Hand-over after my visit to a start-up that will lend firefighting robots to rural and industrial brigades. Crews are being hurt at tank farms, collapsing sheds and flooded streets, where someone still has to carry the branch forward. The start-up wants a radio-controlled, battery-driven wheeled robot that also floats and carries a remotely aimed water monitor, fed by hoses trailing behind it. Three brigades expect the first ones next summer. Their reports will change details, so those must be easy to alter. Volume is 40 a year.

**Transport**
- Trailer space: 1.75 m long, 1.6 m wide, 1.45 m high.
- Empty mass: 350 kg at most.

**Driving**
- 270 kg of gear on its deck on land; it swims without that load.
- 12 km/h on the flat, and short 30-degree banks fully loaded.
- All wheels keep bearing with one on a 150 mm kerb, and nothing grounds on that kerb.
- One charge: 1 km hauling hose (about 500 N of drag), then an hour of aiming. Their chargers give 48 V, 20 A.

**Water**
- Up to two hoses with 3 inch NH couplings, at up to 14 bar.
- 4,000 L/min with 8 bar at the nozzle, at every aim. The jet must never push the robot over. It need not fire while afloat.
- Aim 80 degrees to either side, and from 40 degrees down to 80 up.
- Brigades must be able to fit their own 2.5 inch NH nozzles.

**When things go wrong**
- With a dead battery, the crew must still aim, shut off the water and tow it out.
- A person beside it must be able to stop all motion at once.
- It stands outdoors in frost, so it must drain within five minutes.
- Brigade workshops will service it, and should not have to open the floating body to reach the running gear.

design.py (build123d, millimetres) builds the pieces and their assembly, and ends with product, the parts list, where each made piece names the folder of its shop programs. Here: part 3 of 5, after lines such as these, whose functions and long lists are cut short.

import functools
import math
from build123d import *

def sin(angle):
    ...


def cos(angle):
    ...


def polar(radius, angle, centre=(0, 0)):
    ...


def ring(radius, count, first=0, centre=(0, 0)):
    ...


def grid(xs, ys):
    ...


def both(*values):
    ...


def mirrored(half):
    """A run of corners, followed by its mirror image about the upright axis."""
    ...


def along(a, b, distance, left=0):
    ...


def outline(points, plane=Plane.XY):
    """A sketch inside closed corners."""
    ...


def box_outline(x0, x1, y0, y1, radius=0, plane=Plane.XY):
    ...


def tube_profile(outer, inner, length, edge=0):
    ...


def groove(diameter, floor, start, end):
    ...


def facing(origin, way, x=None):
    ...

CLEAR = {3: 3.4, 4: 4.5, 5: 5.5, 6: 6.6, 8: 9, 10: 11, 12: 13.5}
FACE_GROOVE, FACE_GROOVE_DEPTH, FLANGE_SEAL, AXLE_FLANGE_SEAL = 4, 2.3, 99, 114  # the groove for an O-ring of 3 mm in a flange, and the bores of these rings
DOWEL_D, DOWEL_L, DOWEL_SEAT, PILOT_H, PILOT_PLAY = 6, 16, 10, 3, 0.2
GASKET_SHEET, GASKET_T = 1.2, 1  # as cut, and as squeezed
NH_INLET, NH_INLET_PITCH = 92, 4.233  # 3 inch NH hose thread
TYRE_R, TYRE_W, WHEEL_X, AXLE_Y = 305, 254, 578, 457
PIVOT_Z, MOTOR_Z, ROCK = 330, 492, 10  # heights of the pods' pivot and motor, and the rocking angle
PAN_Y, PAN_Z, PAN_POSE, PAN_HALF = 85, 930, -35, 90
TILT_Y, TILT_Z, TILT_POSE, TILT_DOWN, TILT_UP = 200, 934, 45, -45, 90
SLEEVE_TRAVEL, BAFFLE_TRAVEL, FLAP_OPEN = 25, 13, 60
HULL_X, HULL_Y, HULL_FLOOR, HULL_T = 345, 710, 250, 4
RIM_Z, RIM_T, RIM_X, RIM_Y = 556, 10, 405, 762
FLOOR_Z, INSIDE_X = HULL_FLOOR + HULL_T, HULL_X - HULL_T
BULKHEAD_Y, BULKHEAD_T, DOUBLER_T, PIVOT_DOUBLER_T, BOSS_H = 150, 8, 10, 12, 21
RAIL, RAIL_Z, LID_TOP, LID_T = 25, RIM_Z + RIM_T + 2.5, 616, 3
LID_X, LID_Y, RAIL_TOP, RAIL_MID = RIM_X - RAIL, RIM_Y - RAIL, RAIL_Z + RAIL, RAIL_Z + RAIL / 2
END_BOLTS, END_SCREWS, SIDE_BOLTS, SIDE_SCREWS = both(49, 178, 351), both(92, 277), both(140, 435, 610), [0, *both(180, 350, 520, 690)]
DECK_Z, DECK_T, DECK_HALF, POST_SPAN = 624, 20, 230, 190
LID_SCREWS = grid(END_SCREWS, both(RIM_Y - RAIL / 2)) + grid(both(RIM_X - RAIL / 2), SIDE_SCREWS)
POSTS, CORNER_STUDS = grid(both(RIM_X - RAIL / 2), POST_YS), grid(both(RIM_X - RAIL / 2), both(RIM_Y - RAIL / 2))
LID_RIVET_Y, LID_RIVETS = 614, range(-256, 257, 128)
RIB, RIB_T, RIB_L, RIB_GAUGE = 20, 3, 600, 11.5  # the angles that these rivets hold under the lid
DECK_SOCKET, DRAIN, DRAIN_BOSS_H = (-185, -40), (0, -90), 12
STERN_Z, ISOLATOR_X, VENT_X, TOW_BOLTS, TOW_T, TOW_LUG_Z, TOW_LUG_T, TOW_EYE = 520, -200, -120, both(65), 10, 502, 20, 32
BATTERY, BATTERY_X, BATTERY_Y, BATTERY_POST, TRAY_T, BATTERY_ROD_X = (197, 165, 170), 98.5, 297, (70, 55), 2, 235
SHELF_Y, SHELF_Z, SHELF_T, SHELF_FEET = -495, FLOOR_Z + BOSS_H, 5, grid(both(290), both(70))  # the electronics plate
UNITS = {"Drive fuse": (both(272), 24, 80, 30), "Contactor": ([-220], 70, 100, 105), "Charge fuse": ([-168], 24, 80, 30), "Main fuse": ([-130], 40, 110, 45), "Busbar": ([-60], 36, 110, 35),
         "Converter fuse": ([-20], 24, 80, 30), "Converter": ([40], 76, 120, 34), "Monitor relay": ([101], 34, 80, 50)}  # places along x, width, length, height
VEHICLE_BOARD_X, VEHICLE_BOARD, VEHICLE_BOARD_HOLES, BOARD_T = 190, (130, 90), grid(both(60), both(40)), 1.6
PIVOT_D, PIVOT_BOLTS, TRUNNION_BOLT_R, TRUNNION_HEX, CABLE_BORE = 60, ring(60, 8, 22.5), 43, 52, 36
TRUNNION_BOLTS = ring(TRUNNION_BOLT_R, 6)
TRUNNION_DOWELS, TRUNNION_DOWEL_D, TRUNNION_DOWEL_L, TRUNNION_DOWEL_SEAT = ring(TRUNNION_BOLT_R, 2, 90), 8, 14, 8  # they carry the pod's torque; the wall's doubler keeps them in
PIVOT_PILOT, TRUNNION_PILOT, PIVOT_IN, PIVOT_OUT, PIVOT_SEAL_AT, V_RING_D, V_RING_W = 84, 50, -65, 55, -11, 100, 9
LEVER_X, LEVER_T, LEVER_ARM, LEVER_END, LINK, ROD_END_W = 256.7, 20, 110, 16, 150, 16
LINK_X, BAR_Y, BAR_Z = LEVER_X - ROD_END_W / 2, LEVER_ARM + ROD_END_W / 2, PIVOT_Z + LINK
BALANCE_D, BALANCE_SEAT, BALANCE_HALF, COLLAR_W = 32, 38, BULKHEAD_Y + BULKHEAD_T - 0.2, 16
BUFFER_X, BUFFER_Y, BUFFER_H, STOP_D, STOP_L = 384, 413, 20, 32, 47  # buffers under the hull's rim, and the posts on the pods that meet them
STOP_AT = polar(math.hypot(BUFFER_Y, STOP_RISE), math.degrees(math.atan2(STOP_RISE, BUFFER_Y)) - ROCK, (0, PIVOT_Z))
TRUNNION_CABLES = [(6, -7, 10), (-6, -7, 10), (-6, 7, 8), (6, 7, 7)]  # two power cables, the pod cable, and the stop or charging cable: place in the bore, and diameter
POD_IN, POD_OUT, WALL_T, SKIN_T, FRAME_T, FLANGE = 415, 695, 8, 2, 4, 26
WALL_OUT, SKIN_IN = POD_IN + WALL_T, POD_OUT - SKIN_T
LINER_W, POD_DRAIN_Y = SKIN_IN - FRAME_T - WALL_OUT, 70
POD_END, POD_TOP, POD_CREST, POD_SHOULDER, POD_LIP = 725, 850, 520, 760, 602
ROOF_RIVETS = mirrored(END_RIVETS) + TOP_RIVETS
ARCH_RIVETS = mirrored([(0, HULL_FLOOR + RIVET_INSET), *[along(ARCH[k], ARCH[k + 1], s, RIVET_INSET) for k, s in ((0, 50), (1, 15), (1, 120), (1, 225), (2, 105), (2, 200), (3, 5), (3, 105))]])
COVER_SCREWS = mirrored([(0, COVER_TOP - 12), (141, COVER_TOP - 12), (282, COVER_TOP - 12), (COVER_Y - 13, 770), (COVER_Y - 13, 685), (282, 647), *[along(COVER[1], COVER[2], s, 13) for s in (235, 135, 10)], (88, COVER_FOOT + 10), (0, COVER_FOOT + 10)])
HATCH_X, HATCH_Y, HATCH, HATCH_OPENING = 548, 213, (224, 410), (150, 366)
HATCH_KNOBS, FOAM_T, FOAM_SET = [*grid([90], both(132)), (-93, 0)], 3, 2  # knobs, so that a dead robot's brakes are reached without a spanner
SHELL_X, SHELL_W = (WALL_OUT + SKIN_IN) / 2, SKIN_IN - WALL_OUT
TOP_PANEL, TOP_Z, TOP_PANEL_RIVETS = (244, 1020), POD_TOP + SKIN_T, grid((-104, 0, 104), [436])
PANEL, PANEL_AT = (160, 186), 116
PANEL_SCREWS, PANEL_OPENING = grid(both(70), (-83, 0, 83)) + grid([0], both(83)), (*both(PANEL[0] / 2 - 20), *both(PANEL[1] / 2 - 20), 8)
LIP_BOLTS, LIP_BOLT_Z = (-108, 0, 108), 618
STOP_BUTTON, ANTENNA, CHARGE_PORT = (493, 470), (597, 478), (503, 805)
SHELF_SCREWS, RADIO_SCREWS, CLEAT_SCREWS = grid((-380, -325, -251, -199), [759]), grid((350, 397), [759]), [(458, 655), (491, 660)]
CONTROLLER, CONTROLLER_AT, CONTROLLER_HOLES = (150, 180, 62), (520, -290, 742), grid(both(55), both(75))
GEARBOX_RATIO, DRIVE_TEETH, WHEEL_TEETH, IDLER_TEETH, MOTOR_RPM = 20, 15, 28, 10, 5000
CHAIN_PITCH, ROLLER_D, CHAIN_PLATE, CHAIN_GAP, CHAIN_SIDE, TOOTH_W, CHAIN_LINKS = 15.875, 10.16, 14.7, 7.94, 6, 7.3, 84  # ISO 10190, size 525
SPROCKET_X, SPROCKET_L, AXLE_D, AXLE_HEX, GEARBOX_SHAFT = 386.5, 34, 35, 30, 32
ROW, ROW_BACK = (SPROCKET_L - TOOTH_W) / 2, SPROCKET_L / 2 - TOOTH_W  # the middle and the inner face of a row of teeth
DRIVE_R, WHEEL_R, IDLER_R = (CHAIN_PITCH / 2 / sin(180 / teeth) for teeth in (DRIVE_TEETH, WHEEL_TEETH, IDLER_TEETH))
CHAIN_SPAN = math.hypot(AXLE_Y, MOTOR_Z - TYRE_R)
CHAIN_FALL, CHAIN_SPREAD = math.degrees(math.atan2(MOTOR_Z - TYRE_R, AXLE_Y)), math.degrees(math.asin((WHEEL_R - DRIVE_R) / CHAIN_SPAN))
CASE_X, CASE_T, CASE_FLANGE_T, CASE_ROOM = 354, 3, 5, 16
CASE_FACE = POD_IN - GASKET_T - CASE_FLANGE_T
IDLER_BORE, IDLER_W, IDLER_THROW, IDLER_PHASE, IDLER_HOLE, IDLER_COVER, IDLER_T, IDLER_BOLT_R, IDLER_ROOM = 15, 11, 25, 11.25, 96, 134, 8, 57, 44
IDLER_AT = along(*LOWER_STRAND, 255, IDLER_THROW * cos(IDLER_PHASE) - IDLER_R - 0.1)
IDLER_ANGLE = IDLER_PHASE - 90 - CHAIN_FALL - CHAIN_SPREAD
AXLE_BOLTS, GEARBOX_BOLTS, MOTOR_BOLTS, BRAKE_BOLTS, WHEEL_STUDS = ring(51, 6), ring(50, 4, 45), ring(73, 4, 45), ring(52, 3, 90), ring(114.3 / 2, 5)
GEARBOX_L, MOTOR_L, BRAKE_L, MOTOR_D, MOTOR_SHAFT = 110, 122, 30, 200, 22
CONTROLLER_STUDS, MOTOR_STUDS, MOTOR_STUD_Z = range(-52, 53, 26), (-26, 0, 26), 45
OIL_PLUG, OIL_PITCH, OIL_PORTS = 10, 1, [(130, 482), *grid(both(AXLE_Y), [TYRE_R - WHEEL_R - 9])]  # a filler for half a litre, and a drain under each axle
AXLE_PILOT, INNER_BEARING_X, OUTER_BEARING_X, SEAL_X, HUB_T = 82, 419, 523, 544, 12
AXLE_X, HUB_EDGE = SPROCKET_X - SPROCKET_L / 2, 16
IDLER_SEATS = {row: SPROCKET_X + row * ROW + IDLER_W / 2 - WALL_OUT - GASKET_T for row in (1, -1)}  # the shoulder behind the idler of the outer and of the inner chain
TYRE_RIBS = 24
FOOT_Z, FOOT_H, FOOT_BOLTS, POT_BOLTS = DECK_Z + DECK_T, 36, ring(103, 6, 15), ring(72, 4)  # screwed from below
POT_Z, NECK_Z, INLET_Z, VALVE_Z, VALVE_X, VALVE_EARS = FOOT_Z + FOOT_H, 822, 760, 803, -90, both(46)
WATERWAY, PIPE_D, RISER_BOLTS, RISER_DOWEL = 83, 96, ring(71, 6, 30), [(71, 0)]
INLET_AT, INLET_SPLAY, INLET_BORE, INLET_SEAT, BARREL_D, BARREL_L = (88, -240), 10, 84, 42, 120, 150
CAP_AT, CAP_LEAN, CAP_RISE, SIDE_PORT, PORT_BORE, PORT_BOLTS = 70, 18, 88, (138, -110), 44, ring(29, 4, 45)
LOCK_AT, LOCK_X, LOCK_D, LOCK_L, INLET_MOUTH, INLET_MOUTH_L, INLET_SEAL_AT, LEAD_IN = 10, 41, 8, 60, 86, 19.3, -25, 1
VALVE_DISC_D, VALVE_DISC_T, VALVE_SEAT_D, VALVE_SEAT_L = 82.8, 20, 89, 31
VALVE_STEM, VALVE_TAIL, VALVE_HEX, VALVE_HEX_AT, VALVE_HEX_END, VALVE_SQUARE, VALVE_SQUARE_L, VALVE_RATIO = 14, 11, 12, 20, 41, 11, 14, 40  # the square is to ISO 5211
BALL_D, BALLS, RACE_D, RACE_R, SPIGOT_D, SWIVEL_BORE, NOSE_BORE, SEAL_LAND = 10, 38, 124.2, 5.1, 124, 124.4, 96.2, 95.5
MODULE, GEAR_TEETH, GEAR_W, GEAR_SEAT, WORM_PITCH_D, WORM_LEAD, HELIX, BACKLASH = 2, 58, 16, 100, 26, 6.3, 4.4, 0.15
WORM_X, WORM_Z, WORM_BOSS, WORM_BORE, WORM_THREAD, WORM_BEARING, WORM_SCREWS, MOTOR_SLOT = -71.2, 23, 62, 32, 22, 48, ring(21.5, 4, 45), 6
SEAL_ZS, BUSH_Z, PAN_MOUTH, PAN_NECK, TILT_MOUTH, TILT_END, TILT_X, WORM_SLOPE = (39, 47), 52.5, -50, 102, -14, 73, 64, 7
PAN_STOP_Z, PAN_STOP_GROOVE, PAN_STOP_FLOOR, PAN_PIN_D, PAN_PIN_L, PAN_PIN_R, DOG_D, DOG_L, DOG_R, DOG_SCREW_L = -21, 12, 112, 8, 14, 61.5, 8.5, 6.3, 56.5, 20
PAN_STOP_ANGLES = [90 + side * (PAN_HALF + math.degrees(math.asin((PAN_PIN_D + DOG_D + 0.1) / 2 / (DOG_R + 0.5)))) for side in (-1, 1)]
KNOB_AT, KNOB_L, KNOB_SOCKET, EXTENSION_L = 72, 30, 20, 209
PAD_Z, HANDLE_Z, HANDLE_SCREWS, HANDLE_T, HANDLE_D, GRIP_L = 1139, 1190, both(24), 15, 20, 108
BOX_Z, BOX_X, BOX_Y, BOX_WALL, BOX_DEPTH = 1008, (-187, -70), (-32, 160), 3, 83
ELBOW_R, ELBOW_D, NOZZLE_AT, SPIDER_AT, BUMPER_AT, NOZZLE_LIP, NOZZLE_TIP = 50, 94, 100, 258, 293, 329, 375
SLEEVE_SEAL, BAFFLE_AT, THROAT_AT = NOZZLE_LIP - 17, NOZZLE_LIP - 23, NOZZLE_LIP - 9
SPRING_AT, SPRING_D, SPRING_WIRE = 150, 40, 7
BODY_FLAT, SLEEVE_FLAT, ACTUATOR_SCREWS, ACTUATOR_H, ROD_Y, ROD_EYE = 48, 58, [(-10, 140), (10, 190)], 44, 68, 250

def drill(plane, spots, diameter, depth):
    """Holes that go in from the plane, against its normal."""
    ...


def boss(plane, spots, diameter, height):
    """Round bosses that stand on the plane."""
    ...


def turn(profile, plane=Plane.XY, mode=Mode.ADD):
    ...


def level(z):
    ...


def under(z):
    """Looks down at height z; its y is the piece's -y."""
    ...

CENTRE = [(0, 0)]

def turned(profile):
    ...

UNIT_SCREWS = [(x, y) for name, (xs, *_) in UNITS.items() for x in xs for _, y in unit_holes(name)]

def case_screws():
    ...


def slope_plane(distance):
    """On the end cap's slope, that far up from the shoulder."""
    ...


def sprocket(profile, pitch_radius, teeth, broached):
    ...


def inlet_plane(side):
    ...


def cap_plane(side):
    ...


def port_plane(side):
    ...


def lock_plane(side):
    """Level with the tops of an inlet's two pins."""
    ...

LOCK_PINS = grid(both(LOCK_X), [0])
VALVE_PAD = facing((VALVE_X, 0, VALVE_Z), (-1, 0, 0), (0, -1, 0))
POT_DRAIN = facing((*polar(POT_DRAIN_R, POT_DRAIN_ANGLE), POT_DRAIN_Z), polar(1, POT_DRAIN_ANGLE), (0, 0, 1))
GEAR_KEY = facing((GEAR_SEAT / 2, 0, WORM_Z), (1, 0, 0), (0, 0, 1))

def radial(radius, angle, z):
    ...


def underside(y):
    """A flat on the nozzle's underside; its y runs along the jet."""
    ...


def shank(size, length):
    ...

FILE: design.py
def make_motor_controller():
    with BuildPart() as piece:
        extrude(box_outline(*both(CONTROLLER[0] / 2), *both(CONTROLLER[1] / 2), 6), 14)
        extrude(box_outline(*both(CONTROLLER[0] / 2 - 3), *both(CONTROLLER[1] / 2 - 3), 6), CONTROLLER[2])
        boss(facing((0, CONTROLLER[1] / 2 - 3, 38), (0, 1, 0), (1, 0, 0)), grid(CONTROLLER_STUDS, [0]), 16, 12)
        extrude(box_outline(-30, 30, 55, 75, 3, level(CONTROLLER[2])), 8)  # the signal socket
        drill(under(0), CONTROLLER_HOLES, 6, 12)
    return piece.part


def make_wall_unit():
    with BuildPart() as piece:
        extrude(box_outline(-45, 45, -32, 32, 5), 36)
        drill(under(0), grid(both((RADIO_SCREWS[1][0] - RADIO_SCREWS[0][0]) / 2), [0]), 5, 11)
    return piece.part


def make_buffer():
    return turned([*shank(8, RIM_T), (40, 0), (40, BUFFER_H, 2), (0, BUFFER_H)])


def make_shaft_collar():
    with BuildPart() as piece:
        turn(tube_profile(50, BALANCE_D, COLLAR_W, 0.8))
        drill(facing((0, -25, COLLAR_W / 2), (0, -1, 0)), CENTRE, 8, 12)
    return piece.part


def make_cable_plug():
    with BuildPart() as piece:
        turn([(0, 0), (CABLE_BORE + 2, 0, -1.5), (CABLE_BORE + 2, 30, -1.5), (0, 30)])
        for x, y, d in TRUNNION_CABLES:
            drill(level(30), [(x, y)], d, 30)
    return piece.part


def make_valve_seat():
    with BuildPart() as piece:
        turn(tube_profile(VALVE_SEAT_D, VALVE_DISC_D - 0.9, VALVE_SEAT_L - PILOT_H))
        for x, diameter in ((0, VALVE_STEM), (50, VALVE_TAIL)):
            drill(Plane.YZ.offset(x), [(0, VALVE_Z + VALVE_SEAT_L - NECK_Z)], diameter, 50)
    return piece.part


def make_rod_end():
    """ISO 12240-4, female M12; the ball's axis is z and the shank lies along x."""
    with BuildPart() as piece:
        Cylinder(16, 12)
        turn([(0, 10), (12, 10), (18, 26), (18, 50), (12, 50), (12, 27), (0, 27)], Plane.YZ)
        Sphere(11.15, mode=Mode.SUBTRACT)
    return piece.part


def make_rod_end_ball():
    with BuildPart() as piece:
        Sphere(11.1)
        Cylinder(12, ROD_END_W, mode=Mode.INTERSECT)
        Cylinder(6.01, ROD_END_W, mode=Mode.SUBTRACT)
    return piece.part


def make_trunnion_nut():
    with BuildPart() as piece:
        turn([(50, 0), (70, 0, -1), (70, 11, -3), (50, 11)])
        for angle in range(0, 360, 90):
            extrude(box_outline(32.5, 36, -3, 3, 0, Plane.XY.rotated((0, 0, angle))), 11, mode=Mode.SUBTRACT)
    return piece.part


def make_gearbox():
    with BuildPart() as piece:
        turn([(41, -6), (80, -6, -0.5), (80, 0), (120, 0, -2), (120, GEARBOX_L - 12), (166, GEARBOX_L - 12), (166, GEARBOX_L), (41, GEARBOX_L)])
        drill(under(0), GEARBOX_BOLTS, 8, 20)
        drill(level(GEARBOX_L), MOTOR_BOLTS, CLEAR[8], 12)
    return piece.part


def make_gearbox_output():
    end, shoulder = AXLE_X + 0.5 - WALL_OUT, AXLE_X + SPROCKET_L - WALL_OUT
    with BuildPart() as piece:
        turn([(0, end), (GEARBOX_SHAFT, end, -1), (GEARBOX_SHAFT, shoulder), (40.9, shoulder), (40.9, 60), (0, 60)])
        extrude(box_outline(0, GEARBOX_SHAFT / 2 + 3, -4.98, 4.98, 0, level(end + 1)), 32)
        drill(under(end), CENTRE, 10, 24)
    return piece.part


def motor_key(start, end, mode):
    """The 6 mm key of the motor's shaft, or the way for it."""
    room = mode == Mode.SUBTRACT
    extrude(box_outline(0, MOTOR_SHAFT / 2 + 2.5 + 0.3 * room, *both(2.98 + 0.02 * room), 0, level(start)), end - start, mode=mode)


def make_gearbox_input():
    with BuildPart() as piece:
        turn([(0, 60.5), (40.9, 60.5), (40.9, GEARBOX_L - 0.3), (MOTOR_SHAFT, GEARBOX_L - 0.3), (MOTOR_SHAFT, 68), (0, 68)])
        motor_key(68, GEARBOX_L, Mode.SUBTRACT)
    return piece.part


def make_motor_stator():
    with BuildPart() as piece:
        turn([(22.1, 0), (MOTOR_D, 0, -6), *[p for z in range(18, 100, 14) for p in groove(MOTOR_D, MOTOR_D - 14, z, z + 7)], (MOTOR_D, MOTOR_L, -6), (22.1, MOTOR_L), (22.1, MOTOR_L - 20), (112, MOTOR_L - 20), (112, 20), (22.1, 20)])
        extrude(box_outline(-45, 45, 85, MOTOR_D / 2 + 14, 4, level(MOTOR_STUD_Z - 20)), 40)  # the terminal block
        boss(facing((0, MOTOR_D / 2 + 14, MOTOR_STUD_Z), (0, 1, 0), (1, 0, 0)), grid(MOTOR_STUDS, [0]), 16, 10)
        drill(under(0), MOTOR_BOLTS, 8, 16)
        drill(level(MOTOR_L), BRAKE_BOLTS, 6, 14)
    return piece.part


def make_motor_rotor():
    with BuildPart() as piece:
        turn([(0, -40), (MOTOR_SHAFT, -40, -1), (MOTOR_SHAFT, 20.3), (110, 20.3), (110, MOTOR_L - 20.3), (MOTOR_SHAFT, MOTOR_L - 20.3), (MOTOR_SHAFT, MOTOR_L + 16, -1), (0, MOTOR_L + 16)])
        motor_key(-37, -5, Mode.ADD)
        motor_key(MOTOR_L + 5, MOTOR_L + 15, Mode.ADD)
    return piece.part


def make_brake():
    with BuildPart() as piece:
        turn([(30, 0), (120, 0, -1), (120, 8), (92, 8), (92, BRAKE_L, -2), (0, BRAKE_L), (0, 18), (84, 18), (84, 4), (30, 4)])
        drill(level(8), BRAKE_BOLTS, CLEAR[6], 8)
        lever = level(20).rotated((0, 0, 50))  # the hand release, under the hatch; it latches, so that a dead robot can be towed
        extrude(box_outline(44, 190, -8, 8, 0, lever), 6)
        extrude(box_outline(135, 200, -11, 11, 6, lever.offset(-3)), 12)
    return piece.part


def make_brake_disc():
    with BuildPart() as piece:
        turn([(MOTOR_SHAFT, 0), (82, 0), (82, 13.6), (MOTOR_SHAFT, 13.6)])
        motor_key(0, 14, Mode.SUBTRACT)
    return piece.part


def chain_rollers():
    """Roller centres round both sprockets; the wheel's sprocket lies on +x."""
    wheel, wrap = (CHAIN_SPAN, 0), 90 + CHAIN_SPREAD
    small = [polar(DRIVE_R, a) for k in range(-2, DRIVE_TEETH) if abs((a := 90 + CHAIN_FALL + 360 * k / DRIVE_TEETH) - 180) <= 180 - wrap + 180 / DRIVE_TEETH]
    large = [polar(WHEEL_R, a, wheel) for k in range(-WHEEL_TEETH // 2, WHEEL_TEETH // 2) if abs(a := 360 * k / WHEEL_TEETH) <= wrap]
    strands = [(small[-1], large[0]), (large[-1], small[0])]
    return small + large + [along(a, b, math.dist(a, b) * k / links) for a, b in strands for links in [round(math.dist(a, b) / CHAIN_PITCH)] for k in range(1, links)]


def make_chain():
    with BuildPart() as piece:
        with BuildSketch(level(CHAIN_GAP / 2), level(-CHAIN_GAP / 2 - CHAIN_SIDE)):
            for grow, mode in ((CHAIN_PLATE / 2, Mode.ADD), (-CHAIN_PLATE / 2, Mode.SUBTRACT)):
                a, b = ([polar(r + grow, angle, c) for angle in (90 + CHAIN_SPREAD, way, -90 - CHAIN_SPREAD)] for r, c, way in ((DRIVE_R, (0, 0), 180), (WHEEL_R, (CHAIN_SPAN, 0), 0)))
                add(Face(Wire([Edge.make_three_point_arc(*a), Edge.make_line(a[2], b[2]), Edge.make_three_point_arc(*b[::-1]), Edge.make_line(b[0], a[0])])), mode=mode)
        extrude(amount=CHAIN_SIDE)
        boss(level(-CHAIN_GAP / 2), chain_rollers(), ROLLER_D, CHAIN_GAP)
    return piece.part


def make_idler():
    half = [(35, IDLER_W / 2, -0.4), (35, TOOTH_W / 2), (2 * IDLER_R + 8, TOOTH_W / 2, -1)]
    profile = [(0, IDLER_W / 2), *half, *[(d, -z, *edge) for d, z, *edge in half[::-1]], (0, -IDLER_W / 2)]
    return sprocket(profile, IDLER_R, IDLER_TEETH, Face(Wire.make_circle(IDLER_BORE / 2)))


def make_tyre():
    carcass = [(203, 86), (232, 86), (280, 102), (330, 114), (385, 119), (450, 118), (505, 107), (545, 84), (566, 48), (571, 16)]
    air = [(203, 77), (232, 77), (330, 106), (440, 110), (498, 99), (532, 78), (553, 40)]
    stations = [(215, 115, 216, TYRE_W / 2), (244, 109, 262, TYRE_W / 2), (268, 87, 291, 105), (280, 52, 303, 60), (281, 0, TYRE_R, 0)]  # a rib's root and crest: radius, across
    sections = []
    for r0, z0, r1, z1 in [(r0, -z0, r1, -z1) for r0, z0, r1, z1 in stations[:-1]] + stations[::-1]:
        swept = Rot(0, 0, -11 * (abs(z1) / 127) ** 1.8)
        sections.append(swept * Face(Wire.make_polygon([(r0, -13, z0), (r1, -8, z1), (r1, 8, z1), (r0, 13, z0)])))
    with BuildPart() as rib:
        loft(sections, ruled=True)
    with BuildPart() as piece:
        for half, mode in ((carcass, Mode.ADD), (air, Mode.SUBTRACT)):
            turn([(d, -z) for d, z in half] + half[::-1], mode=mode)
        with PolarLocations(0, TYRE_RIBS, 5):
            add(rib.part)
    return piece.part


def make_rim():
    outer = [(230, 89), (230, 86), (203, 86), (203, 62), (180, 48)]
    inner = [(175, 49), (198, 63.5), (198, 89)]
    with BuildPart() as piece:
        turn([*[(d, -z) for d, z in outer], *outer[::-1], *inner[::-1], (175, 4), (40.4, 4), (40.4, 0), (175, 0), *[(d, -z) for d, z in inner]])
        drill(level(4), WHEEL_STUDS, CLEAR[12], 4)
    return piece.part


def make_wheel_stud():
    return turned([(0, -4), (18, -4, -1), (18, 0), (13.04, 0), (13.04, 10), (12, 11), (12, 34, -1), (0, 34)])


FLAP_HINGE = (0, 34, -15)


def make_check_seat():
    with BuildPart() as piece:
        turn(tube_profile(INLET_BORE - 0.1, 60, 12, 0.5), level(-12))
        for x in (-12, 7):
            extrude(box_outline(x, x + 5, 31, 36.5, 0, level(-12)), -6)
        drill(Plane((12, *FLAP_HINGE[1:]), (0, 1, 0), (1, 0, 0)), CENTRE, 3.1, 24)
    return piece.part


def make_check_flap():
    with BuildPart() as piece:
        boss(level(-15), CENTRE, 64, 3)
        extrude(box_outline(-13, 13, 30.5, 34, 0, level(-15)), 3, mode=Mode.SUBTRACT)
        extrude(box_outline(-6.8, 6.8, 24, FLAP_HINGE[1], 0, level(-17)), 4)
        boss(Plane((-12, *FLAP_HINGE[1:]), (0, 1, 0), (1, 0, 0)), CENTRE, 3, 24)
    return piece.part


def make_hose_nut():
    return turned([(NH_INLET, 44), (100, 44, 2), (100, 52), (96, 52), (96, 60), (108, 64), (108, 104), (116, 104), (116, 118, 6), (96, 130), (96, 138), (76, 138), (76, 192, -2), (65, 192), (65, 70), (NH_INLET, 70)])


def make_hose_guard():
    return turned([(108, 70), (126, 70, 6), (126, 104, 4), (108, 104)])


def make_hose_binding():
    return turned([(76, 138), (84, 138), *[p for z in (148, 161, 174) for p in groove(84, 80, z, z + 5)], (84, 192), (76, 192)])


def make_valve_actuator():
    with BuildPart() as piece:
        turn([(22.1, 0), (72, 0), (72, 62, 3), (12.1, 62), (12.1, 50), (22.1, 50)])
        extrude(box_outline(-55, 55, -10, 10, 8), 8)
        drill(level(8), CENTRE, 22.1, 8)
        drill(level(8), grid(VALVE_EARS, [0]), CLEAR[6], 8)
    return piece.part


def make_valve_output():
    with BuildPart() as piece:
        turn([(0, 2), (22, 2), (22, 30), (0, 30)])
        extrude(box_outline(*both(VALVE_SQUARE / 2), *both(VALVE_SQUARE / 2), 0, level(2)), VALVE_SQUARE_L + 0.2, mode=Mode.SUBTRACT)
    return piece.part


def make_valve_input():
    """The motor's shaft, ahead of the gearbox. Ten turns of its knob shut the valve, with 1.5 N m."""
    with BuildPart() as piece:
        turn([(0, 30.2), (22, 30.2), (22, 49.8), (12, 49.8), (12, 84), (0, 84)])
        extrude(box_outline(5, 7, -7, 7, 0, level(68)), 16, mode=Mode.SUBTRACT)
    return piece.part


GEARMOTOR_L = 112


def make_gearmotor():
    with BuildPart() as piece:
        turn([(26, -4), (31.9, -4, -0.4), (31.9, 0), (54, 0), (54, 6), (32, 6), (32, 46), (35, 46, -0.5), (35, GEARMOTOR_L, -2), (0, GEARMOTOR_L), (0, 40), (16.1, 40), (16.1, -1), (26, -1)])
        drill(level(6), WORM_SCREWS, CLEAR[4], 6)
    return piece.part


def make_gearmotor_output():
    with BuildPart() as piece:
        turn([(0, -2.5), (16, -2.5), (16, 39.8), (0, 39.8)])
        extrude(box_outline(*both(MOTOR_SLOT / 2), -9, 9, 0, level(-2.5)), 8, mode=Mode.SUBTRACT)
    return piece.part


def make_grip():
    return turned([(HANDLE_D - 0.3, 0), (34, 0, 1), *[(35 if k % 2 == 0 else 28, 10 + 10.5 * k, 9) for k in range(9)], (33, GRIP_L + 1.5, 2), (0, GRIP_L + 1.5), (0, GRIP_L - 3), (HANDLE_D - 0.3, GRIP_L - 3)])


def make_keypad():
    with BuildPart() as piece:
        extrude(box_outline(-52, 52, -47, 47, 8), 1.5)
        for angle in range(0, 360, 90):  # left, right, up and down
            extrude(outline([(27, 0, 1), (12, 10, 1), (12, -10, 1)], Plane((0, -12, 1.5)).rotated((0, 0, angle))), 0.8)
        boss(level(1.5), grid(both(33), (14, 34)), 14, 0.8)  # jet, fog, record and play
    return piece.part


def make_actuator_case():
    with BuildPart() as piece:
        extrude(box_outline(-17, 17, BODY_FLAT, BODY_FLAT + ACTUATOR_H, 3, level(112)), 92)
        drill(level(204), [(0, ROD_Y)], 10.1, 8)
        drill(level(196), [(0, ROD_Y)], 13, SLEEVE_TRAVEL + 20)
        drill(underside(BODY_FLAT + ACTUATOR_H), ACTUATOR_SCREWS, CLEAR[5], ACTUATOR_H)
    return piece.part


def make_actuator_rod():
    with BuildPart() as piece:
        turn([(0, 176), (12.9, 176), (12.9, 196), (10, 196), (10, ROD_EYE - 9), (0, ROD_EYE - 9)], Plane((0, ROD_Y, 0)))
        extrude(box_outline(-8, 8, SLEEVE_FLAT, SLEEVE_FLAT + 20, 2, level(ROD_EYE - 9)), 18)
        drill(underside(SLEEVE_FLAT + 20), [(0, ROD_EYE)], CLEAR[4], 20)
    return piece.part


# ---------------------------------------------------------------- where each copy goes, on which body, and in what order

places, bodies, joins, order = {}, {"hull": []}, [], []
UP, DOWN, RIGHT, AHEAD = Vector(0, 0, 1), Vector(0, 0, -1), Vector(1, 0, 0), Vector(0, 1, 0)


def axis_of(place, way=UP):
    return (place * Pos(way)).position - place.position


def point(place, *local):
    return [round(v, 3) for v in (place * Pos(*local)).position]


def numbers(vector):
    return [round(v, 5) for v in vector]


def copy(piece, body, place):
    places.setdefault(piece, []).append(place)
    bodies.setdefault(body, []).append(name := f"{piece}-{len(places[piece])}")
    return name


def fit(steps, names, way, travel=60, then=None, **words):
    """One step of the assembly: the copies come from that way, and with then from round a corner."""
    moves = {"path": [numbers(way * travel), *map(numbers, then)]} if then else {"from": numbers(way), "travel": travel}
    steps.append({"put": list(names), **(moves if steps else {}), **words})


def put(steps, piece, body, spots, way=1, travel=60, join=None, **words):
    """Copies that go in at one step. A way of 1 or -1 is along the piece's own z."""
    spots = spots if isinstance(spots, list) else [spots]
    names = [copy(piece, body, spot) for spot in spots]
    fit(steps, names, way if isinstance(way, Vector) else axis_of(spots[0]) * way, travel, **words)
    if join:
        joins.extend([name, other, join[0]] for name in names for other in join[1:])
    return names if len(names) > 1 else names[0]


def bring(steps, group, its_steps, way, travel=60, **words):
    steps.append({"group": group, "steps": its_steps})
    fit(steps, ["@" + group], way, travel, **words) if len(steps) > 1 else steps.append({"put": ["@" + group]})


def on(plane, spots):
    place = plane if isinstance(plane, Location) else plane.location
    return [place * Pos(*spot) for spot in spots]


def over(place, height):
    """Turned over, at that height of the place."""
    return place * Pos(0, 0, height) * Rot(0, 180, 0)


def across(x, y=0, z=0):
    """A flat piece that stands along the robot: its x is forward, its y up and its z to the right."""
    return Plane((x, y, z), (0, 1, 0), (1, 0, 0)).location


def flip(spots):
    return [(-x, y) for x, y in spots]


SIDES = {"right": Rot(0, 0, 0), "left": Rot(0, 0, 180)}
HERE, BASE = Location(), Pos(0, PAN_Y, 0)
TURRET = BASE * Rot(0, 0, PAN_POSE)
NOZZLE = TURRET * Pos(0, TILT_Y, TILT_Z) * Rot(TILT_POSE - 90, 0, 0)
PAN_SWIVEL = TURRET * Pos(0, 0, PAN_Z)
TILT_SWIVEL = TURRET * Plane((TILT_X, TILT_Y, TILT_Z), (0, -sin(WORM_SLOPE), -cos(WORM_SLOPE)), (1, 0, 0)).location
BOX = TURRET * Pos(0, 0, BOX_Z)
WORM_AXIS = Plane((WORM_X, 0, WORM_Z), (1, 0, 0), (0, 1, 0)).location
named = {}


def panel_fitting(steps, piece, body, place, wall):
    name = put(steps, piece, body, place)
    put(steps, "Panel nut", body, over(place, -wall))
    return name


def face_seal(steps, piece, body, face, way=1):
    """The O-ring in the groove of a face that looks along the place's z (1) or against it (-1)."""
    put(steps, piece, body, face * Pos(0, 0, -way * FACE_GROOVE_DEPTH / 2), way)

def build_hull(steps):
    bottom = put(steps, "Hull bottom", "hull", HERE)
    sides = [put(steps, "Hull side", "hull", turn * across(INSIDE_X), join=("weld", bottom)) for turn in SIDES.values()]
    bulkheads = [put(steps, "Bulkhead", "hull", Plane.XZ.offset(y).location, UP, 320, ("weld", bottom, *sides)) for y in (BULKHEAD_Y, -BULKHEAD_Y - BULKHEAD_T)]
    for (side, turn), sheet in zip(SIDES.items(), sides):
        named[side, "doubler"] = put(steps, "Pivot doubler", "hull", turn * across(INSIDE_X - PIVOT_DOUBLER_T, 0, PIVOT_Z), UP, 320, ("weld", sheet, bottom, *bulkheads))
    put(steps, "Battery tray", "hull", on(level(FLOOR_Z), grid([0], both(BATTERY_Y))), UP, 320, ("weld", bottom))
    feet = grid(both(BATTERY_ROD_X), both(BATTERY_Y)) + [(x, y + SHELF_Y) for x, y in SHELF_FEET]
    put(steps, "Floor boss", "hull", on(level(FLOOR_Z), feet), UP, 320, ("weld", bottom))
    drain = over(Pos(*DRAIN), HULL_FLOOR)
    put(steps, "Drain boss", "hull", drain, join=("weld", bottom))
    stern, tow = Plane.XZ.offset(HULL_Y).location * Pos(0, STERN_Z), []
    backing = put(steps, "Tow doubler", "hull", over(stern, -HULL_T), UP, 90, ("weld", bottom))
    rim = put(steps, "Hull rim", "hull", Pos(0, 0, RIM_Z), join=("weld", bottom, backing, *sides, *bulkheads))
    plate = put(tow, "Tow plate", "hull", stern)
    lug = Pos(0, -HULL_Y - TOW_T, TOW_LUG_Z)
    put(tow, "Tow lug", "hull", lug, -AHEAD, join=("weld", plate))
    put(tow, "Tow pin", "hull", lug * Pos(0, -TOW_EYE, TOW_LUG_T))
    put(tow, "Lock nut M12", "hull", over(lug * Pos(0, -TOW_EYE), 0))
    bring(steps, "tow hitch", tow, -AHEAD, 80)
    joins.append([plate, bottom, "glue"])
    put(steps, "Hex bolt M10x40", "hull", on(stern * Pos(0, 0, TOW_T), grid(TOW_BOLTS, [0])), join=("glue", plate))
    put(steps, "Lock nut M10", "hull", on(over(stern, -HULL_T - DOUBLER_T), grid(TOW_BOLTS, [0])))
    panel_fitting(steps, "Isolator", "hull", stern * Pos(ISOLATOR_X, 0), HULL_T)
    panel_fitting(steps, "Hull vent", "hull", stern * Pos(VENT_X, 0), HULL_T)
    put(steps, "Drain plug", "hull", drain * Pos(0, 0, DRAIN_BOSS_H))
    for side, turn in SIDES.items():
        named[side, "buffers"] = put(steps, "Buffer", "hull", [over(turn * Pos(BUFFER_X, y), RIM_Z) for y in both(BUFFER_Y)], join=("glue", rim))
        seat, group = turn * across(HULL_X, 0, PIVOT_Z), []
        housing = put(group, "Pivot housing", "hull", seat)
        put(group, "Pivot bush", "hull", seat * Pos(0, 0, PIVOT_IN), -1, join=("press", housing))
        put(group, "Pivot bush", "hull", over(seat, PIVOT_OUT), -1, join=("press", housing))
        put(group, "O-ring 79x3", "hull", seat * Pos(0, 0, PIVOT_SEAL_AT), -1, 70)
        bring(steps, f"{side} pivot housing", group, axis_of(seat), 140)
        put(steps, "Cap screw M10x30", "hull", on(seat * Pos(0, 0, 12), PIVOT_BOLTS), join=("glue", named[side, "doubler"]))
        put(steps, "V-ring", "hull", seat * Pos(0, 0, PIVOT_OUT + 3 - V_RING_W), join=("press", housing))  # it keeps silt out of the greased bushes
        pod, pivot, group = f"{side} pod", turn * across(POD_IN, 0, PIVOT_Z), []
        trunnion = named[side, "trunnion"] = put(group, "Trunnion", pod, pivot)
        put(group, "Trunnion dowel", pod, on(pivot * Pos(0, 0, -TRUNNION_DOWEL_SEAT), TRUNNION_DOWELS), join=("press", trunnion))
        put(group, "Cable plug", pod, pivot * Pos(0, 0, -35), join=("press", trunnion))
        put(group, "O-ring 55x3", pod, pivot * Pos(0, 0, -75), -1, 110)
        face_seal(group, "O-ring 99x3", pod, pivot)
        bring(steps, f"{side} trunnion", group, axis_of(pivot), 200)


def build_axle(steps, side, turn, end):
    pod, wheel = f"{side} pod", f"{side} {'front' if axis_of(turn, AHEAD).Y * end > 0 else 'rear'} wheel"
    axle = turn * across(0, end * AXLE_Y, TYRE_R)
    keyed = axle * Rot(0, 0, 90 - end * (90 + CHAIN_FALL))
    hub, group, shaft = keyed * Pos(0, 0, WHEEL_X - HUB_T), [], []
    housing = put(group, "Axle housing", pod, axle * Pos(0, 0, WALL_OUT))
    face_seal(group, "O-ring 114x3", pod, axle * Pos(0, 0, WALL_OUT), -1)
    for x, way in ((OUTER_BEARING_X, 1), (INNER_BEARING_X, -1)):
        if way < 0:
            put(group, "Long spacer", wheel, axle * Pos(0, 0, INNER_BEARING_X + 17), -1, 130)
        rings = [copy("Axle bearing outer", pod, axle * Pos(0, 0, x)), copy("Axle bearing inner", wheel, axle * Pos(0, 0, x))]
        fit(group, rings, axis_of(axle) * way)
        joins.append([rings[0], housing, "press"])
    put(group, "Axle seal", pod, axle * Pos(0, 0, SEAL_X), join=("press", housing))
    bring(steps, f"{wheel} housing", group, axis_of(axle))
    put(steps, "Cap screw M8x20", pod, on(over(axle, POD_IN), AXLE_BOLTS), join=("glue", housing))
    stub = put(shaft, "Axle", wheel, keyed * Pos(0, 0, AXLE_X))
    plate = put(shaft, "Hub", wheel, hub, join=("weld", stub))
    put(shaft, "Wheel stud", wheel, on(hub, WHEEL_STUDS), -1, join=("press", plate))
    bring(steps, f"{wheel} axle", shaft, axis_of(axle), 220)
    put(steps, "Short spacer", wheel, axle * Pos(0, 0, AXLE_X + SPROCKET_L), -1)
    row = turn * Pos(SPROCKET_X, 0, 0) * Rot(0, 0, 90 - 90 * end)
    named[wheel, "sprocket"] = put(steps, "Wheel sprocket", wheel, row * across(0, AXLE_Y, TYRE_R) * Rot(0, 0, -CHAIN_FALL), -axis_of(axle))
    put(steps, "End washer", wheel, over(axle, AXLE_X))
    put(steps, "Hex bolt M10x25", wheel, over(axle, AXLE_X - 4), join=("glue", stub))
    named[wheel] = (axle, hub, row * across(ROW, 0, MOTOR_Z) * Rot(0, 0, -CHAIN_FALL))


def build_idler(steps, side, turn, end, wall):
    pod, group = f"{side} pod", []
    seat = turn * across(WALL_OUT + GASKET_T, end * IDLER_AT[0], IDLER_AT[1]) * Rot(0, 0, 90 - end * (90 - IDLER_ANGLE))
    put(steps, "Idler gasket", pod, seat * Pos(0, 0, -GASKET_T), travel=280)
    cover = put(group, "Idler cover", pod, seat)
    post = put(group, "Idler post" if end > 0 else "Long idler post", pod, seat * Pos(IDLER_THROW, 0), -1, join=("weld", cover))
    bring(steps, f"{side} idler {(end + 3) // 2}", group, axis_of(seat), 340)
    put(steps, "Button screw M6x16", pod, on(seat * Pos(0, 0, IDLER_T), ring(IDLER_BOLT_R, 8)), travel=280, join=("glue", wall))
    rollers = [Pos(0, MOTOR_Z) * Rot(0, 0, -CHAIN_FALL) * Pos(*roller) for roller in chain_rollers()]
    centre = Vector(*polar(IDLER_THROW, IDLER_ANGLE, IDLER_AT))
    engaged = min((roller.position - centre for roller in rollers), key=lambda way: way.length)
    hub = seat * Pos(IDLER_THROW, 0, IDLER_SEATS[end] - IDLER_W / 2)
    put(steps, "Idler", pod, hub * Rot(0, 0, end * (math.degrees(math.atan2(engaged.Y, engaged.X)) - IDLER_ANGLE)), -1, 20)  # it spins on its own ball bearing
    put(steps, "Wide washer M6", pod, over(hub, -IDLER_W / 2))
    put(steps, "Button screw M6x16", pod, over(hub, -IDLER_W / 2 - 1.6), join=("glue", post))


def build_drive(steps, side, turn, wall):
    pod, shaft, rotor = f"{side} pod", f"{side} sprocket", f"{side} motor"
    face, group = turn * across(WALL_OUT, 0, MOTOR_Z), []
    motor = face * Pos(0, 0, GEARBOX_L)
    box = [copy("Gearbox", pod, face), copy("Gearbox output", shaft, face * Rot(0, 0, 90)), copy("Gearbox input", rotor, face)]
    named[side, "gearbox"], named[side, "motor"] = box, [copy("Motor stator", pod, motor), copy("Motor rotor", rotor, motor)]
    fit(group, box, UP)
    fit(group, named[side, "motor"], axis_of(face))
    put(group, "Cap screw M8x25", pod, on(over(motor, -12), MOTOR_BOLTS), travel=110, join=("glue", named[side, "motor"][0]))
    brake = [copy("Brake", pod, motor * Pos(0, 0, MOTOR_L)), copy("Brake disc", rotor, motor * Pos(0, 0, MOTOR_L + 4.2))]
    fit(group, brake, axis_of(face))
    put(group, "Cap screw M6x20", pod, on(motor * Pos(0, 0, MOTOR_L + 8), BRAKE_BOLTS), join=("glue", named[side, "motor"][0]))
    bring(steps, f"{side} motor and gearbox", group, axis_of(face), 330)
    joins.append([box[0], wall, "glue"])
    put(steps, "Countersunk screw M8x25", pod, on(over(face, -WALL_T), GEARBOX_BOLTS), join=("glue", box[0]))
    named[side, "sprocket"] = put(steps, "Drive sprocket", shaft, turn * across(SPROCKET_X, 0, MOTOR_Z) * Rot(0, 0, 90), -1)
    put(steps, "End washer", shaft, over(face, AXLE_X - WALL_OUT))
    put(steps, "Hex bolt M10x25", shaft, over(face, AXLE_X - 4 - WALL_OUT), join=("glue", box[1]))
    for end in (-1, 1):
        build_idler(steps, side, turn, end, wall)
    for end in ("front", "rear"):
        named[f"{side} {end} wheel", "chain"] = put(steps, "Chain", pod, named[f"{side} {end} wheel"][2], in_place="wound")
    case = []
    plate = put(case, "Case plate", pod, turn * across(CASE_X))
    upper = put(case, "Upper case band", pod, turn * across(CASE_X + CASE_T), join=("weld", plate))
    lower = put(case, "Lower case band", pod, turn * across(CASE_X + CASE_T), join=("weld", plate, upper))
    put(case, "Case flange", pod, turn * across(CASE_FACE), join=("weld", upper, lower))
    put(steps, "Case gasket", pod, turn * across(POD_IN - GASKET_T), -1, 70)
    bring(steps, f"{side} chain case", case, -axis_of(face), 70)
    put(steps, "Button screw M5x12", pod, on(over(turn * across(CASE_FACE), 0), case_screws()), travel=80, join=("glue", wall))
    put(steps, "Oil plug", pod, on(turn * across(WALL_OUT), OIL_PORTS), travel=280)


def build_shell(steps, side, turn, wall, liners, frame):
    pod, right, roof, top, out = f"{side} pod", side == "right", [], [], axis_of(turn, RIGHT)
    ends = [turn * Pos(SHELL_X, 0, 0) * Rot(0, 0, angle) for angle in (0, 180)]
    caps = [put(roof, "End cap", pod, ends[0])]
    caps.append(put(roof, "End cap", pod, ends[1], axis_of(ends[1], AHEAD), join=("weld", caps[0])))
    flanges = [put(roof, "Roof flange", pod, turn * across(x), way, join=("weld", *caps)) for x, way in ((WALL_OUT, -1), (SKIN_IN - SKIN_T, 1))]
    for end, cap in zip(ends, caps):
        slope = end * slope_plane(PANEL_AT).location
        put(roof, "Clinch nut M4", pod, on(over(slope, -SKIN_T), PANEL_SCREWS), travel=20, join=("press", cap))
        put(roof, "Panel gasket", pod, slope)
        put(roof, "Slope panel", pod, slope * Pos(0, 0, GASKET_T))
        put(roof, "Button screw M4x8", pod, on(slope * Pos(0, 0, GASKET_T + SKIN_T), PANEL_SCREWS))
    panel = put(top, f"{side.capitalize()} top panel", pod, turn * Pos(SHELL_X, 0, POD_TOP))
    hatches = on(turn * Pos(HATCH_X, 0, TOP_Z), grid([0], both(HATCH_Y)))
    put(top, "Clinch nut M6", pod, [over(spot, -SKIN_T) for hatch in hatches for spot in on(hatch, HATCH_KNOBS)], join=("press", panel))
    fit(top, [copy(piece, pod, turn * Pos(*STOP_BUTTON, TOP_Z)) for piece in ("Stop switch", "Stop button")], UP)
    put(top, "Panel nut", pod, over(turn * Pos(*STOP_BUTTON), POD_TOP))
    if right:
        panel_fitting(top, "Antenna", pod, Pos(*ANTENNA, TOP_Z), SKIN_T)
    bring(roof, f"{side} top panel", top, UP, 70)
    put(roof, "Rivet 4x4", pod, [spot for end in ends for spot in on(end * Pos(0, 0, TOP_Z), TOP_PANEL_RIVETS)], join=("glue", panel))
    bring(steps, f"{side} roof", roof, UP, 270)
    joins.extend([cap, other, "glue"] for cap, liner in zip(caps, liners) for other in (panel, liner))
    joins.append([flanges[0], wall, "glue"])
    for end in ends:
        lip = end * facing((0, POD_END, LIP_BOLT_Z), (0, 1, 0), (-1, 0, 0)).location
        put(steps, "Hex bolt M5x12", pod, on(lip, grid(LIP_BOLTS, [0])))
        put(steps, "Lock nut M5", pod, on(over(lip, -2 * SKIN_T), grid(LIP_BOLTS, [0])), travel=10, then=[UP * 34, axis_of(end, -AHEAD) * 25, out * 300])
    put(steps, "Rivet 4x10", pod, on(over(turn * across(POD_IN), 0), ROOF_RIVETS))
    flank, skin = turn * across(SKIN_IN), []
    sheet = put(skin, f"{side.capitalize()} side skin", pod, flank)
    named[side, "cover nuts"] = put(skin, "Clinch nut M5", pod, on(over(flank, 0), flip(COVER_SCREWS)), join=("press", sheet))
    if not right:
        panel_fitting(skin, "Charge socket", pod, flank * Pos(*CHARGE_PORT, SKIN_T), SKIN_T)
    bring(steps, f"{side} skin", skin, out)
    joins.extend([sheet, seam, "glue"] for seam in (frame, flanges[1]))
    put(steps, "Rivet 4x4", pod, on(flank * Pos(0, 0, SKIN_T), ROOF_RIVETS))
    put(steps, "Rivet 4x6", pod, on(flank * Pos(0, 0, SKIN_T), ARCH_RIVETS))
    put(steps, "Hatch gasket", pod, hatches)
    put(steps, "Hatch", pod, [hatch * Pos(0, 0, FOAM_SET) for hatch in hatches])
    put(steps, "Hatch knob", pod, [spot for hatch in hatches for spot in on(hatch * Pos(0, 0, FOAM_SET + SKIN_T), HATCH_KNOBS)])


def build_pod(steps, side, turn):
    pod, inside, out = f"{side} pod", turn * across(WALL_OUT), axis_of(turn, RIGHT)
    hull_side, width = over(turn * across(POD_IN), 0), LINER_W
    wall = put(steps, "Inner wall", pod, turn * across(POD_IN))
    pivot = turn * across(POD_IN, 0, PIVOT_Z)
    put(steps, "Wall doubler", pod, pivot * Pos(0, 0, WALL_T), join=("weld", wall))
    named[side, "posts"] = put(steps, "Stop post", pod, [over(turn * across(POD_IN, y, STOP_AT[1]), 0) for y in both(STOP_AT[0])], join=("weld", wall))
    first = put(steps, "Arch liner", pod, inside, out, join=("weld", wall))
    second = put(steps, "Arch liner", pod, over(inside, width), out, join=("weld", wall, first))
    frame = put(steps, "Arch frame", pod, inside * Pos(0, 0, width), join=("weld", first, second))
    put(steps, "Liner cleat", pod, [inside, over(inside, WALL_T)], out, 280)
    put(steps, "Button screw M5x16", pod, on(hull_side, mirrored(CLEAT_SCREWS)))
    for y, liner in ((POD_DRAIN_Y, first), (-POD_DRAIN_Y, second)):
        drain = over(turn * Pos(WALL_OUT + width / 2, y), HULL_FLOOR)
        put(steps, "Pod drain boss", pod, drain, join=("weld", liner))
        put(steps, "Drain plug", pod, drain * Pos(0, 0, DRAIN_BOSS_H))
    for end in (-1, 1):
        build_axle(steps, side, turn, end)
    build_drive(steps, side, turn, wall)
    shelf, group = turn * Pos(*CONTROLLER_AT), []
    put(group, "Controller shelf", pod, shelf)
    put(group, "Motor controller", pod, shelf)
    put(group, "Cap screw M6x12", pod, on(over(shelf, -3), CONTROLLER_HOLES))
    bring(steps, f"{side} controller", group, UP, 130)
    put(steps, "Button screw M5x20", pod, on(hull_side, flip(SHELF_SCREWS)))
    put(steps, "Lock nut M5", pod, on(inside * Pos(0, 0, 3), SHELF_SCREWS), travel=11, then=[UP * 110])
    put(steps, "Radio receiver" if side == "right" else "Battery monitor", pod, inside * Pos(*along(*RADIO_SCREWS, math.dist(*RADIO_SCREWS) / 2)), UP, 140)
    put(steps, "Button screw M5x16", pod, on(hull_side, flip(RADIO_SCREWS)))
    build_shell(steps, side, turn, wall, (first, second), frame)


def hang_pod(steps, side, turn):
    """Six screws behind the side cover hold a pod on its dowelled trunnion. It comes off for work on its chains and axles, and the hull stays shut."""
    pod, flank, out, group = f"{side} pod", turn * across(POD_OUT), axis_of(turn, RIGHT), []
    build_pod(group, side, turn)
    bring(steps, pod, group, out, 200)
    put(steps, "Cap screw M8x30", pod, on(turn * across(WALL_OUT + DOUBLER_T, 0, PIVOT_Z), TRUNNION_BOLTS), travel=40, then=[UP * 10, out * 260], join=("glue", named[side, "trunnion"]))
    put(steps, "Cover gasket", pod, flank)
    put(steps, "Side cover", pod, flank * Pos(0, 0, FOAM_SET))
    screws = put(steps, "Button screw M5x10", pod, on(flank * Pos(0, 0, FOAM_SET + SKIN_T), COVER_SCREWS))
    joins.extend([screw, nut, "glue"] for screw, nut in zip(screws, named[side, "cover nuts"]))


def build_linkage(steps):
    middle, group = facing((0, 0, BAR_Z), (0, 1, 0), (1, 0, 0)).location, []
    seat, collar = middle * Pos(0, 0, BAR_Y), middle * Pos(0, 0, BAR_Y - COLLAR_W - 0.2)
    bar = put(group, "Balance bar", "balance bar", seat)
    put(group, "Balance bush", "balance bar", seat, join=("press", bar))
    bring(steps, "balance bar", group, -AHEAD, 40, then=[UP * 130])
    ring_name = put(steps, "Shaft collar", "hull", collar, UP, 130)
    shaft = put(steps, "Balance shaft", "hull", middle, travel=330, then=[UP * 130])
    put(steps, "Set screw M8x10", "hull", collar * facing((0, -BALANCE_D / 2 - 10, COLLAR_W / 2), (0, -1, 0)).location, travel=110, join=("glue", ring_name))
    for end in (middle * Pos(0, 0, BULKHEAD_Y + BULKHEAD_T), over(middle, -BULKHEAD_Y - BULKHEAD_T)):
        put(steps, "End washer", "hull", end, travel=10, then=[UP * 130])
        put(steps, "Hex bolt M10x25", "hull", end * Pos(0, 0, 4), travel=30, then=[UP * 130], join=("glue", shaft))
    for side, turn in SIDES.items():
        pod, link, inward, group = f"{side} pod", f"{side} link", -axis_of(turn, RIGHT), []
        hub = turn * across(LEVER_X, 0, PIVOT_Z)
        lever = put(steps, "Rocker lever", pod, hub * Rot(0, 0, 180 * (side == "left")), inward, 45, then=[-AHEAD * 30, UP * 300])
        put(steps, "Trunnion nut", pod, over(hub, 0), travel=20, then=[UP * 300], join=("glue", named[side, "trunnion"]))
        x = -inward.X * LINK_X
        low, high = facing((x, LEVER_ARM, PIVOT_Z), inward, UP).location, facing((x, LEVER_ARM, BAR_Z), -AHEAD, DOWN).location
        put(group, "Link stud", link, Pos(x, LEVER_ARM, BAR_Z - 30))
        for eye, holder in ((low, pod), (high, "balance bar")):
            put(group, "Thin nut M12", link, eye * Pos(50, 0, 0) * Rot(0, 90, 0), -1)
            fit(group, [copy("Rod end", link, eye), copy("Rod end ball", holder, eye)], -axis_of(eye, RIGHT))
        bring(steps, link, group, inward, 20, then=[-AHEAD * 40, UP * 300])
        for eye, holder, tapped in ((low, pod, lever), (high, "balance bar", bar)):
            put(steps, "Cap screw M12x35", holder, eye * Pos(0, 0, ROD_END_W / 2), travel=45, then=[-AHEAD * 45, UP * 300], join=("glue", tapped))


def build_electrics(steps):
    for turn in SIDES.values():
        pack = turn * Pos(0, -BATTERY_Y, FLOOR_Z + TRAY_T)
        for x in both(BATTERY_X):
            put(steps, "Battery", "hull", pack * Pos(x, 0), UP, 330)
        put(steps, "Battery stud", "hull", on(pack * Pos(0, 0, 203), grid(both(BATTERY_ROD_X), [0])), UP, 330)
        put(steps, "Battery bar", "hull", pack * Pos(0, 0, BATTERY[2]), UP, 160)
        put(steps, "Lock nut M8", "hull", on(pack * Pos(0, 0, BATTERY[2] + 10), grid(both(BATTERY_ROD_X), [0])), UP, 160)
    shelf, group = Pos(0, SHELF_Y, SHELF_Z + SHELF_T), []
    plate = put(group, "Electronics plate", "hull", shelf * Pos(0, 0, -SHELF_T))
    card = shelf * Pos(VEHICLE_BOARD_X, 0, 12 - SHELF_T)
    put(group, "Standoff", "hull", on(card * Pos(0, 0, -12), VEHICLE_BOARD_HOLES), -1, join=("press", plate))
    for name, (xs, *_) in UNITS.items():
        put(group, name, "hull", on(shelf, grid(xs, [0])))
    put(group, "Button screw M5x10", "hull", on(shelf * Pos(0, 0, 4), UNIT_SCREWS), travel=120)
    put(group, "Vehicle board", "hull", card)
    put(group, "Button screw M3x8", "hull", on(card * Pos(0, 0, BOARD_T), VEHICLE_BOARD_HOLES))
    bring(steps, "electronics", group, UP, 320)
    put(steps, "Cap screw M8x20", "hull", on(shelf, SHELF_FEET), UP, 320)


def build_deck(steps):
    lid = []
    sheet = put(lid, "Lid", "hull", HERE)
    sides = [put(lid, "Lid side", "hull", turn * across(LID_X - LID_T), join=("weld", sheet)) for turn in SIDES.values()]
    for turn in SIDES.values():
        rib = turn * Pos(0, LID_RIVET_Y, LID_TOP)
        put(lid, "Lid rib", "hull", rib * Pos(0, RIB_GAUGE, -LID_T) * Rot(180, 0, 0))
        put(lid, "Rivet 4x6", "hull", on(rib, grid(LID_RIVETS, [0])), join=("glue", sheet))

    def fit_rail(piece, place, out, bolts, *bedded_on):
        face = facing(place.position + out * (RAIL / 2), out, out.cross(UP)).location
        bar = put(lid, piece, "hull", place, out, join=("glue", *bedded_on))
        put(lid, "Button screw M6x35", "hull", on(face, grid(bolts, [0])), join=("glue", bar))
        put(lid, "Lock nut M6", "hull", on(over(face, -RAIL - LID_T), grid(bolts, [0])), travel=12, then=[DOWN * 40])
        return bar

    ends = [fit_rail("End rail", turn * Pos(0, RAIL / 2 - RIM_Y, RAIL_MID), axis_of(turn, -AHEAD), END_BOLTS, sheet) for turn in SIDES.values()]
    for x, skirt in zip((1, -1), sides):
        fit_rail("Side rail", Pos(x * (RIM_X - RAIL / 2), 0, RAIL_MID) * Rot(0, 0, 90), RIGHT * x, SIDE_BOLTS, skirt, *ends)
    panel_fitting(lid, "Deck socket", "hull", Pos(*DECK_SOCKET, LID_TOP), LID_T)
    put(steps, "Lid gasket", "hull", Pos(0, 0, RIM_Z + RIM_T), UP, 320)
    bring(steps, "lid", lid, UP, 320)
    put(steps, "Button screw M6x35", "hull", on(level(RAIL_TOP), LID_SCREWS), UP, 320)
    put(steps, "Tie stud", "hull", on(level(RAIL_TOP), CORNER_STUDS), UP, 320)
    put(steps, "Deck post", "hull", on(level(RAIL_TOP), POSTS), UP, 320)


def build_manifold(steps):
    foot = BASE * Pos(0, 0, FOOT_Z)
    body = put(steps, "Manifold", "hull", BASE)
    put(steps, "Manifold plug", "hull", BASE * POT_DRAIN.location)
    ring_name = put(steps, "Manifold foot", "hull", foot, DOWN)
    put(steps, "Cap screw M10x35", "hull", on(over(foot, 13), POT_BOLTS), join=("glue", body))
    put(steps, "Deck plate", "hull", BASE * Pos(0, 0, DECK_Z), DOWN)
    put(steps, "Countersunk screw M8x40", "hull", on(over(BASE, DECK_Z), flip(FOOT_BOLTS)), join=("glue", ring_name))
    for side, name in ((1, "right flap"), (-1, "left flap")):
        inlet, cap, port, group = (*(BASE * plane(side).location for plane in (inlet_plane, cap_plane, port_plane)), [])
        seat = inlet * Pos(0, 0, 12 - INLET_SEAT)
        flap = seat * Pos(*FLAP_HINGE) * Rot(FLAP_OPEN * (side > 0), 0, 0) * Pos(*[-v for v in FLAP_HINGE])
        named[name] = (seat, copy("Check seat", "hull", seat), copy("Check flap", name, flap))
        fit(steps, named[name][1:], axis_of(inlet), 110)
        put(group, "Inlet coupling", "hull", inlet)
        put(group, "O-ring 79x3", "hull", inlet * Pos(0, 0, INLET_SEAL_AT), -1)
        bring(steps, f"{name} coupling", group, axis_of(inlet))
        put(steps, "Inlet pin", "hull", on(BASE * lock_plane(side).offset(-LOCK_L).location, LOCK_PINS), travel=90, join=("press", body))
        for piece, place, height, screw in (("Inlet cap", cap, 26, "Cap screw M5x35"), ("Port cover", port, 11, "Button screw M5x20")):
            group = []
            cover = put(group, piece, "hull", place)
            put(group, "O-ring 39x3", "hull", place * Pos(0, 0, -6), -1)
            bring(steps, f"{name} {piece.lower()}", group, axis_of(place))
            put(steps, screw, "hull", on(place * Pos(0, 0, height), PORT_BOLTS))
        put(steps, "Hex bolt M10x16", "hull", port * Pos(0, 0, 11), join=("glue", cover))
    valve, group = BASE * Pos(0, 0, VALVE_Z), []
    put(steps, "Valve seat", "hull", BASE * Pos(0, 0, NECK_Z - VALVE_SEAT_L), travel=90)
    put(steps, "Valve disc", "valve", valve * Rot(-90, 0, 0), UP, 90)
    shaft = valve * Plane.YZ.location * Rot(0, 0, 90)
    put(group, "Valve shaft", "valve", shaft)
    put(group, "O-ring 10.5x2", "valve", shaft * Pos(0, 0, -76.7), -1)
    bring(steps, "valve shaft", group, -RIGHT, 170)
    pad = BASE * VALVE_PAD.location
    named["valve"] = [copy("Valve actuator", "hull", pad), copy("Valve output", "valve", pad * Rot(0, 0, 90)), copy("Valve input", "valve knob", pad * Rot(0, 0, 90))]
    fit(steps, named["valve"], -RIGHT, 110)
    put(steps, "Cap screw M6x20", "hull", on(pad * Pos(0, 0, 8), grid(VALVE_EARS, [0])), travel=110)
    build_knob(steps, "valve knob", pad * Rot(0, 0, 90) * Pos(0, 0, 64))
    neck, race_place, group = BASE * Pos(0, 0, NECK_Z), BASE * Pos(0, 0, PAN_Z), []
    put(steps, "Dowel", "hull", on(neck * Pos(0, 0, -DOWEL_SEAT), RISER_DOWEL), join=("press", body))
    face_seal(steps, "O-ring 99x3", "hull", neck)
    riser = put(group, "Riser", "hull", race_place)
    named["pan", "pins"] = [put(group, "Stop pin", "hull", race_place * radial(PAN_PIN_R - PAN_PIN_L, angle, PAN_STOP_Z).location, travel=25, join=("press", riser)) for angle in PAN_STOP_ANGLES]
    bring(steps, "riser", group, UP)
    put(steps, "Cap screw M8x35", "hull", on(neck * Pos(0, 0, 20), RISER_BOLTS), travel=200)
    dress_spigot(steps, "pan", "hull", riser, race_place)


def build_knob(steps, body, place):
    knob = put(steps, "Knob", body, place)
    put(steps, "Set screw M6x25", body, place * facing((30, 0, 12), (1, 0, 0)).location, travel=32, then=[axis_of(place) * 60], join=("glue", knob))
    put(steps, "Knob cap", body, place * Pos(0, 0, KNOB_L - 2), join=("glue", knob))


def dress_spigot(steps, joint, body, spigot, race_place):
    put(steps, "Gear key", body, race_place * GEAR_KEY.offset(-3.5).location)
    named[joint, "wheel"] = put(steps, "Worm wheel", body, race_place * Pos(0, 0, WORM_Z - GEAR_W / 2), join=("glue", spigot))
    for z in SEAL_ZS:
        put(steps, "O-ring 91x3", body, race_place * Pos(0, 0, z))
    put(steps, "Swivel bush", body, race_place * Pos(0, 0, BUSH_Z))


def feed_balls(steps, body, swivel, port):
    """The balls go in through one port, and are pushed round the race both ways."""
    for k in sorted(range(1 - BALLS // 2, BALLS // 2 + 1), key=abs, reverse=True):
        angle = 360 * k / BALLS
        words = {"turn": {"at": point(swivel), "axis": numbers(axis_of(swivel)), "angle": -angle}} if k else {}
        put(steps, "Ball", body, swivel * Pos(*polar(RACE_D / 2, port + angle)), axis_of(swivel, Vector(*polar(1, port))), 32, **words)


def build_worm(steps, joint, swivel, wheel_turn):
    worm = f"{joint} worm"
    fixed = swivel * WORM_AXIS
    turning = fixed * Rot(0, 0, GEAR_TEETH * wheel_turn)
    shaft = named[joint, "worm"] = put(steps, "Worm", worm, turning, -1, 140, lead=WORM_LEAD, at=point(fixed))
    for z, way in ((WORM_BEARING, 1), (-WORM_BEARING - 10, -1)):
        rings = [copy("Worm bearing outer", "turret", fixed * Pos(0, 0, z)), copy("Worm bearing inner", worm, fixed * Pos(0, 0, z))]
        fit(steps, rings, axis_of(fixed) * way, 50)
        joins.append([rings[1], shaft, "glue"])
    put(steps, "Worm cap", "turret", over(fixed, -WORM_BOSS), travel=45)
    put(steps, "Cap screw M4x12", "turret", on(over(fixed, -WORM_BOSS - 6), WORM_SCREWS), travel=20)
    named[joint, "motor"] = [copy("Gearmotor" if joint == "pan" else "Slow gearmotor", "turret", fixed * Pos(0, 0, WORM_BOSS)), copy("Gearmotor output" if joint == "pan" else "Slow gearmotor output", worm, turning * Pos(0, 0, WORM_BOSS))]
    fit(steps, named[joint, "motor"], axis_of(fixed))
    put(steps, "Cap screw M4x12", "turret", on(fixed * Pos(0, 0, WORM_BOSS + 6), WORM_SCREWS), travel=130)
    return turning * Rot(180, 0, 0) * Pos(0, 0, KNOB_AT)

def build_nozzle(steps, elbow_name):
    body, cartridge, stem = put(steps, "Nozzle body", "outlet", NOZZLE, join=("glue", elbow_name)), [], []
    put(cartridge, "Throat ring", "outlet", NOZZLE, join=("glue", body))
    put(cartridge, "Spider", "outlet", NOZZLE, -1)
    rod = put(stem, "Baffle stem", "baffle", NOZZLE)
    put(stem, "Baffle", "baffle", NOZZLE, join=("glue", rod))
    bring(cartridge, "baffle", stem, axis_of(NOZZLE), 230)
    put(cartridge, "Baffle spring", "outlet", NOZZLE * Pos(0, 0, SPRING_AT), -1, 170)
    put(cartridge, "Spring seat", "baffle", NOZZLE, -1, 160)
    put(cartridge, "Lock nut M12", "baffle", over(NOZZLE, SPRING_AT - 5))
    bring(steps, "baffle cartridge", cartridge, axis_of(NOZZLE), 230)
    put(steps, "Nozzle gasket", "outlet", NOZZLE * Pos(0, 0, 125), -1)
    put(steps, "O-ring 91x3", "outlet", NOZZLE * Pos(0, 0, SLEEVE_SEAL))
    sleeve = put(steps, "Pattern sleeve", "sleeve", NOZZLE, travel=130)
    put(steps, "Bumper", "sleeve", NOZZLE * Pos(0, 0, BUMPER_AT), travel=90, join=("glue", sleeve))
    fit(steps, [copy("Actuator case", "outlet", NOZZLE), copy("Actuator rod", "sleeve", NOZZLE)], axis_of(NOZZLE, AHEAD))
    put(steps, "Cap screw M5x50", "outlet", on(NOZZLE * underside(BODY_FLAT + ACTUATOR_H).location, ACTUATOR_SCREWS))
    put(steps, "Cap screw M4x25", "sleeve", on(NOZZLE * underside(SLEEVE_FLAT + 20).location, [(0, ROD_EYE)]), join=("glue", sleeve))
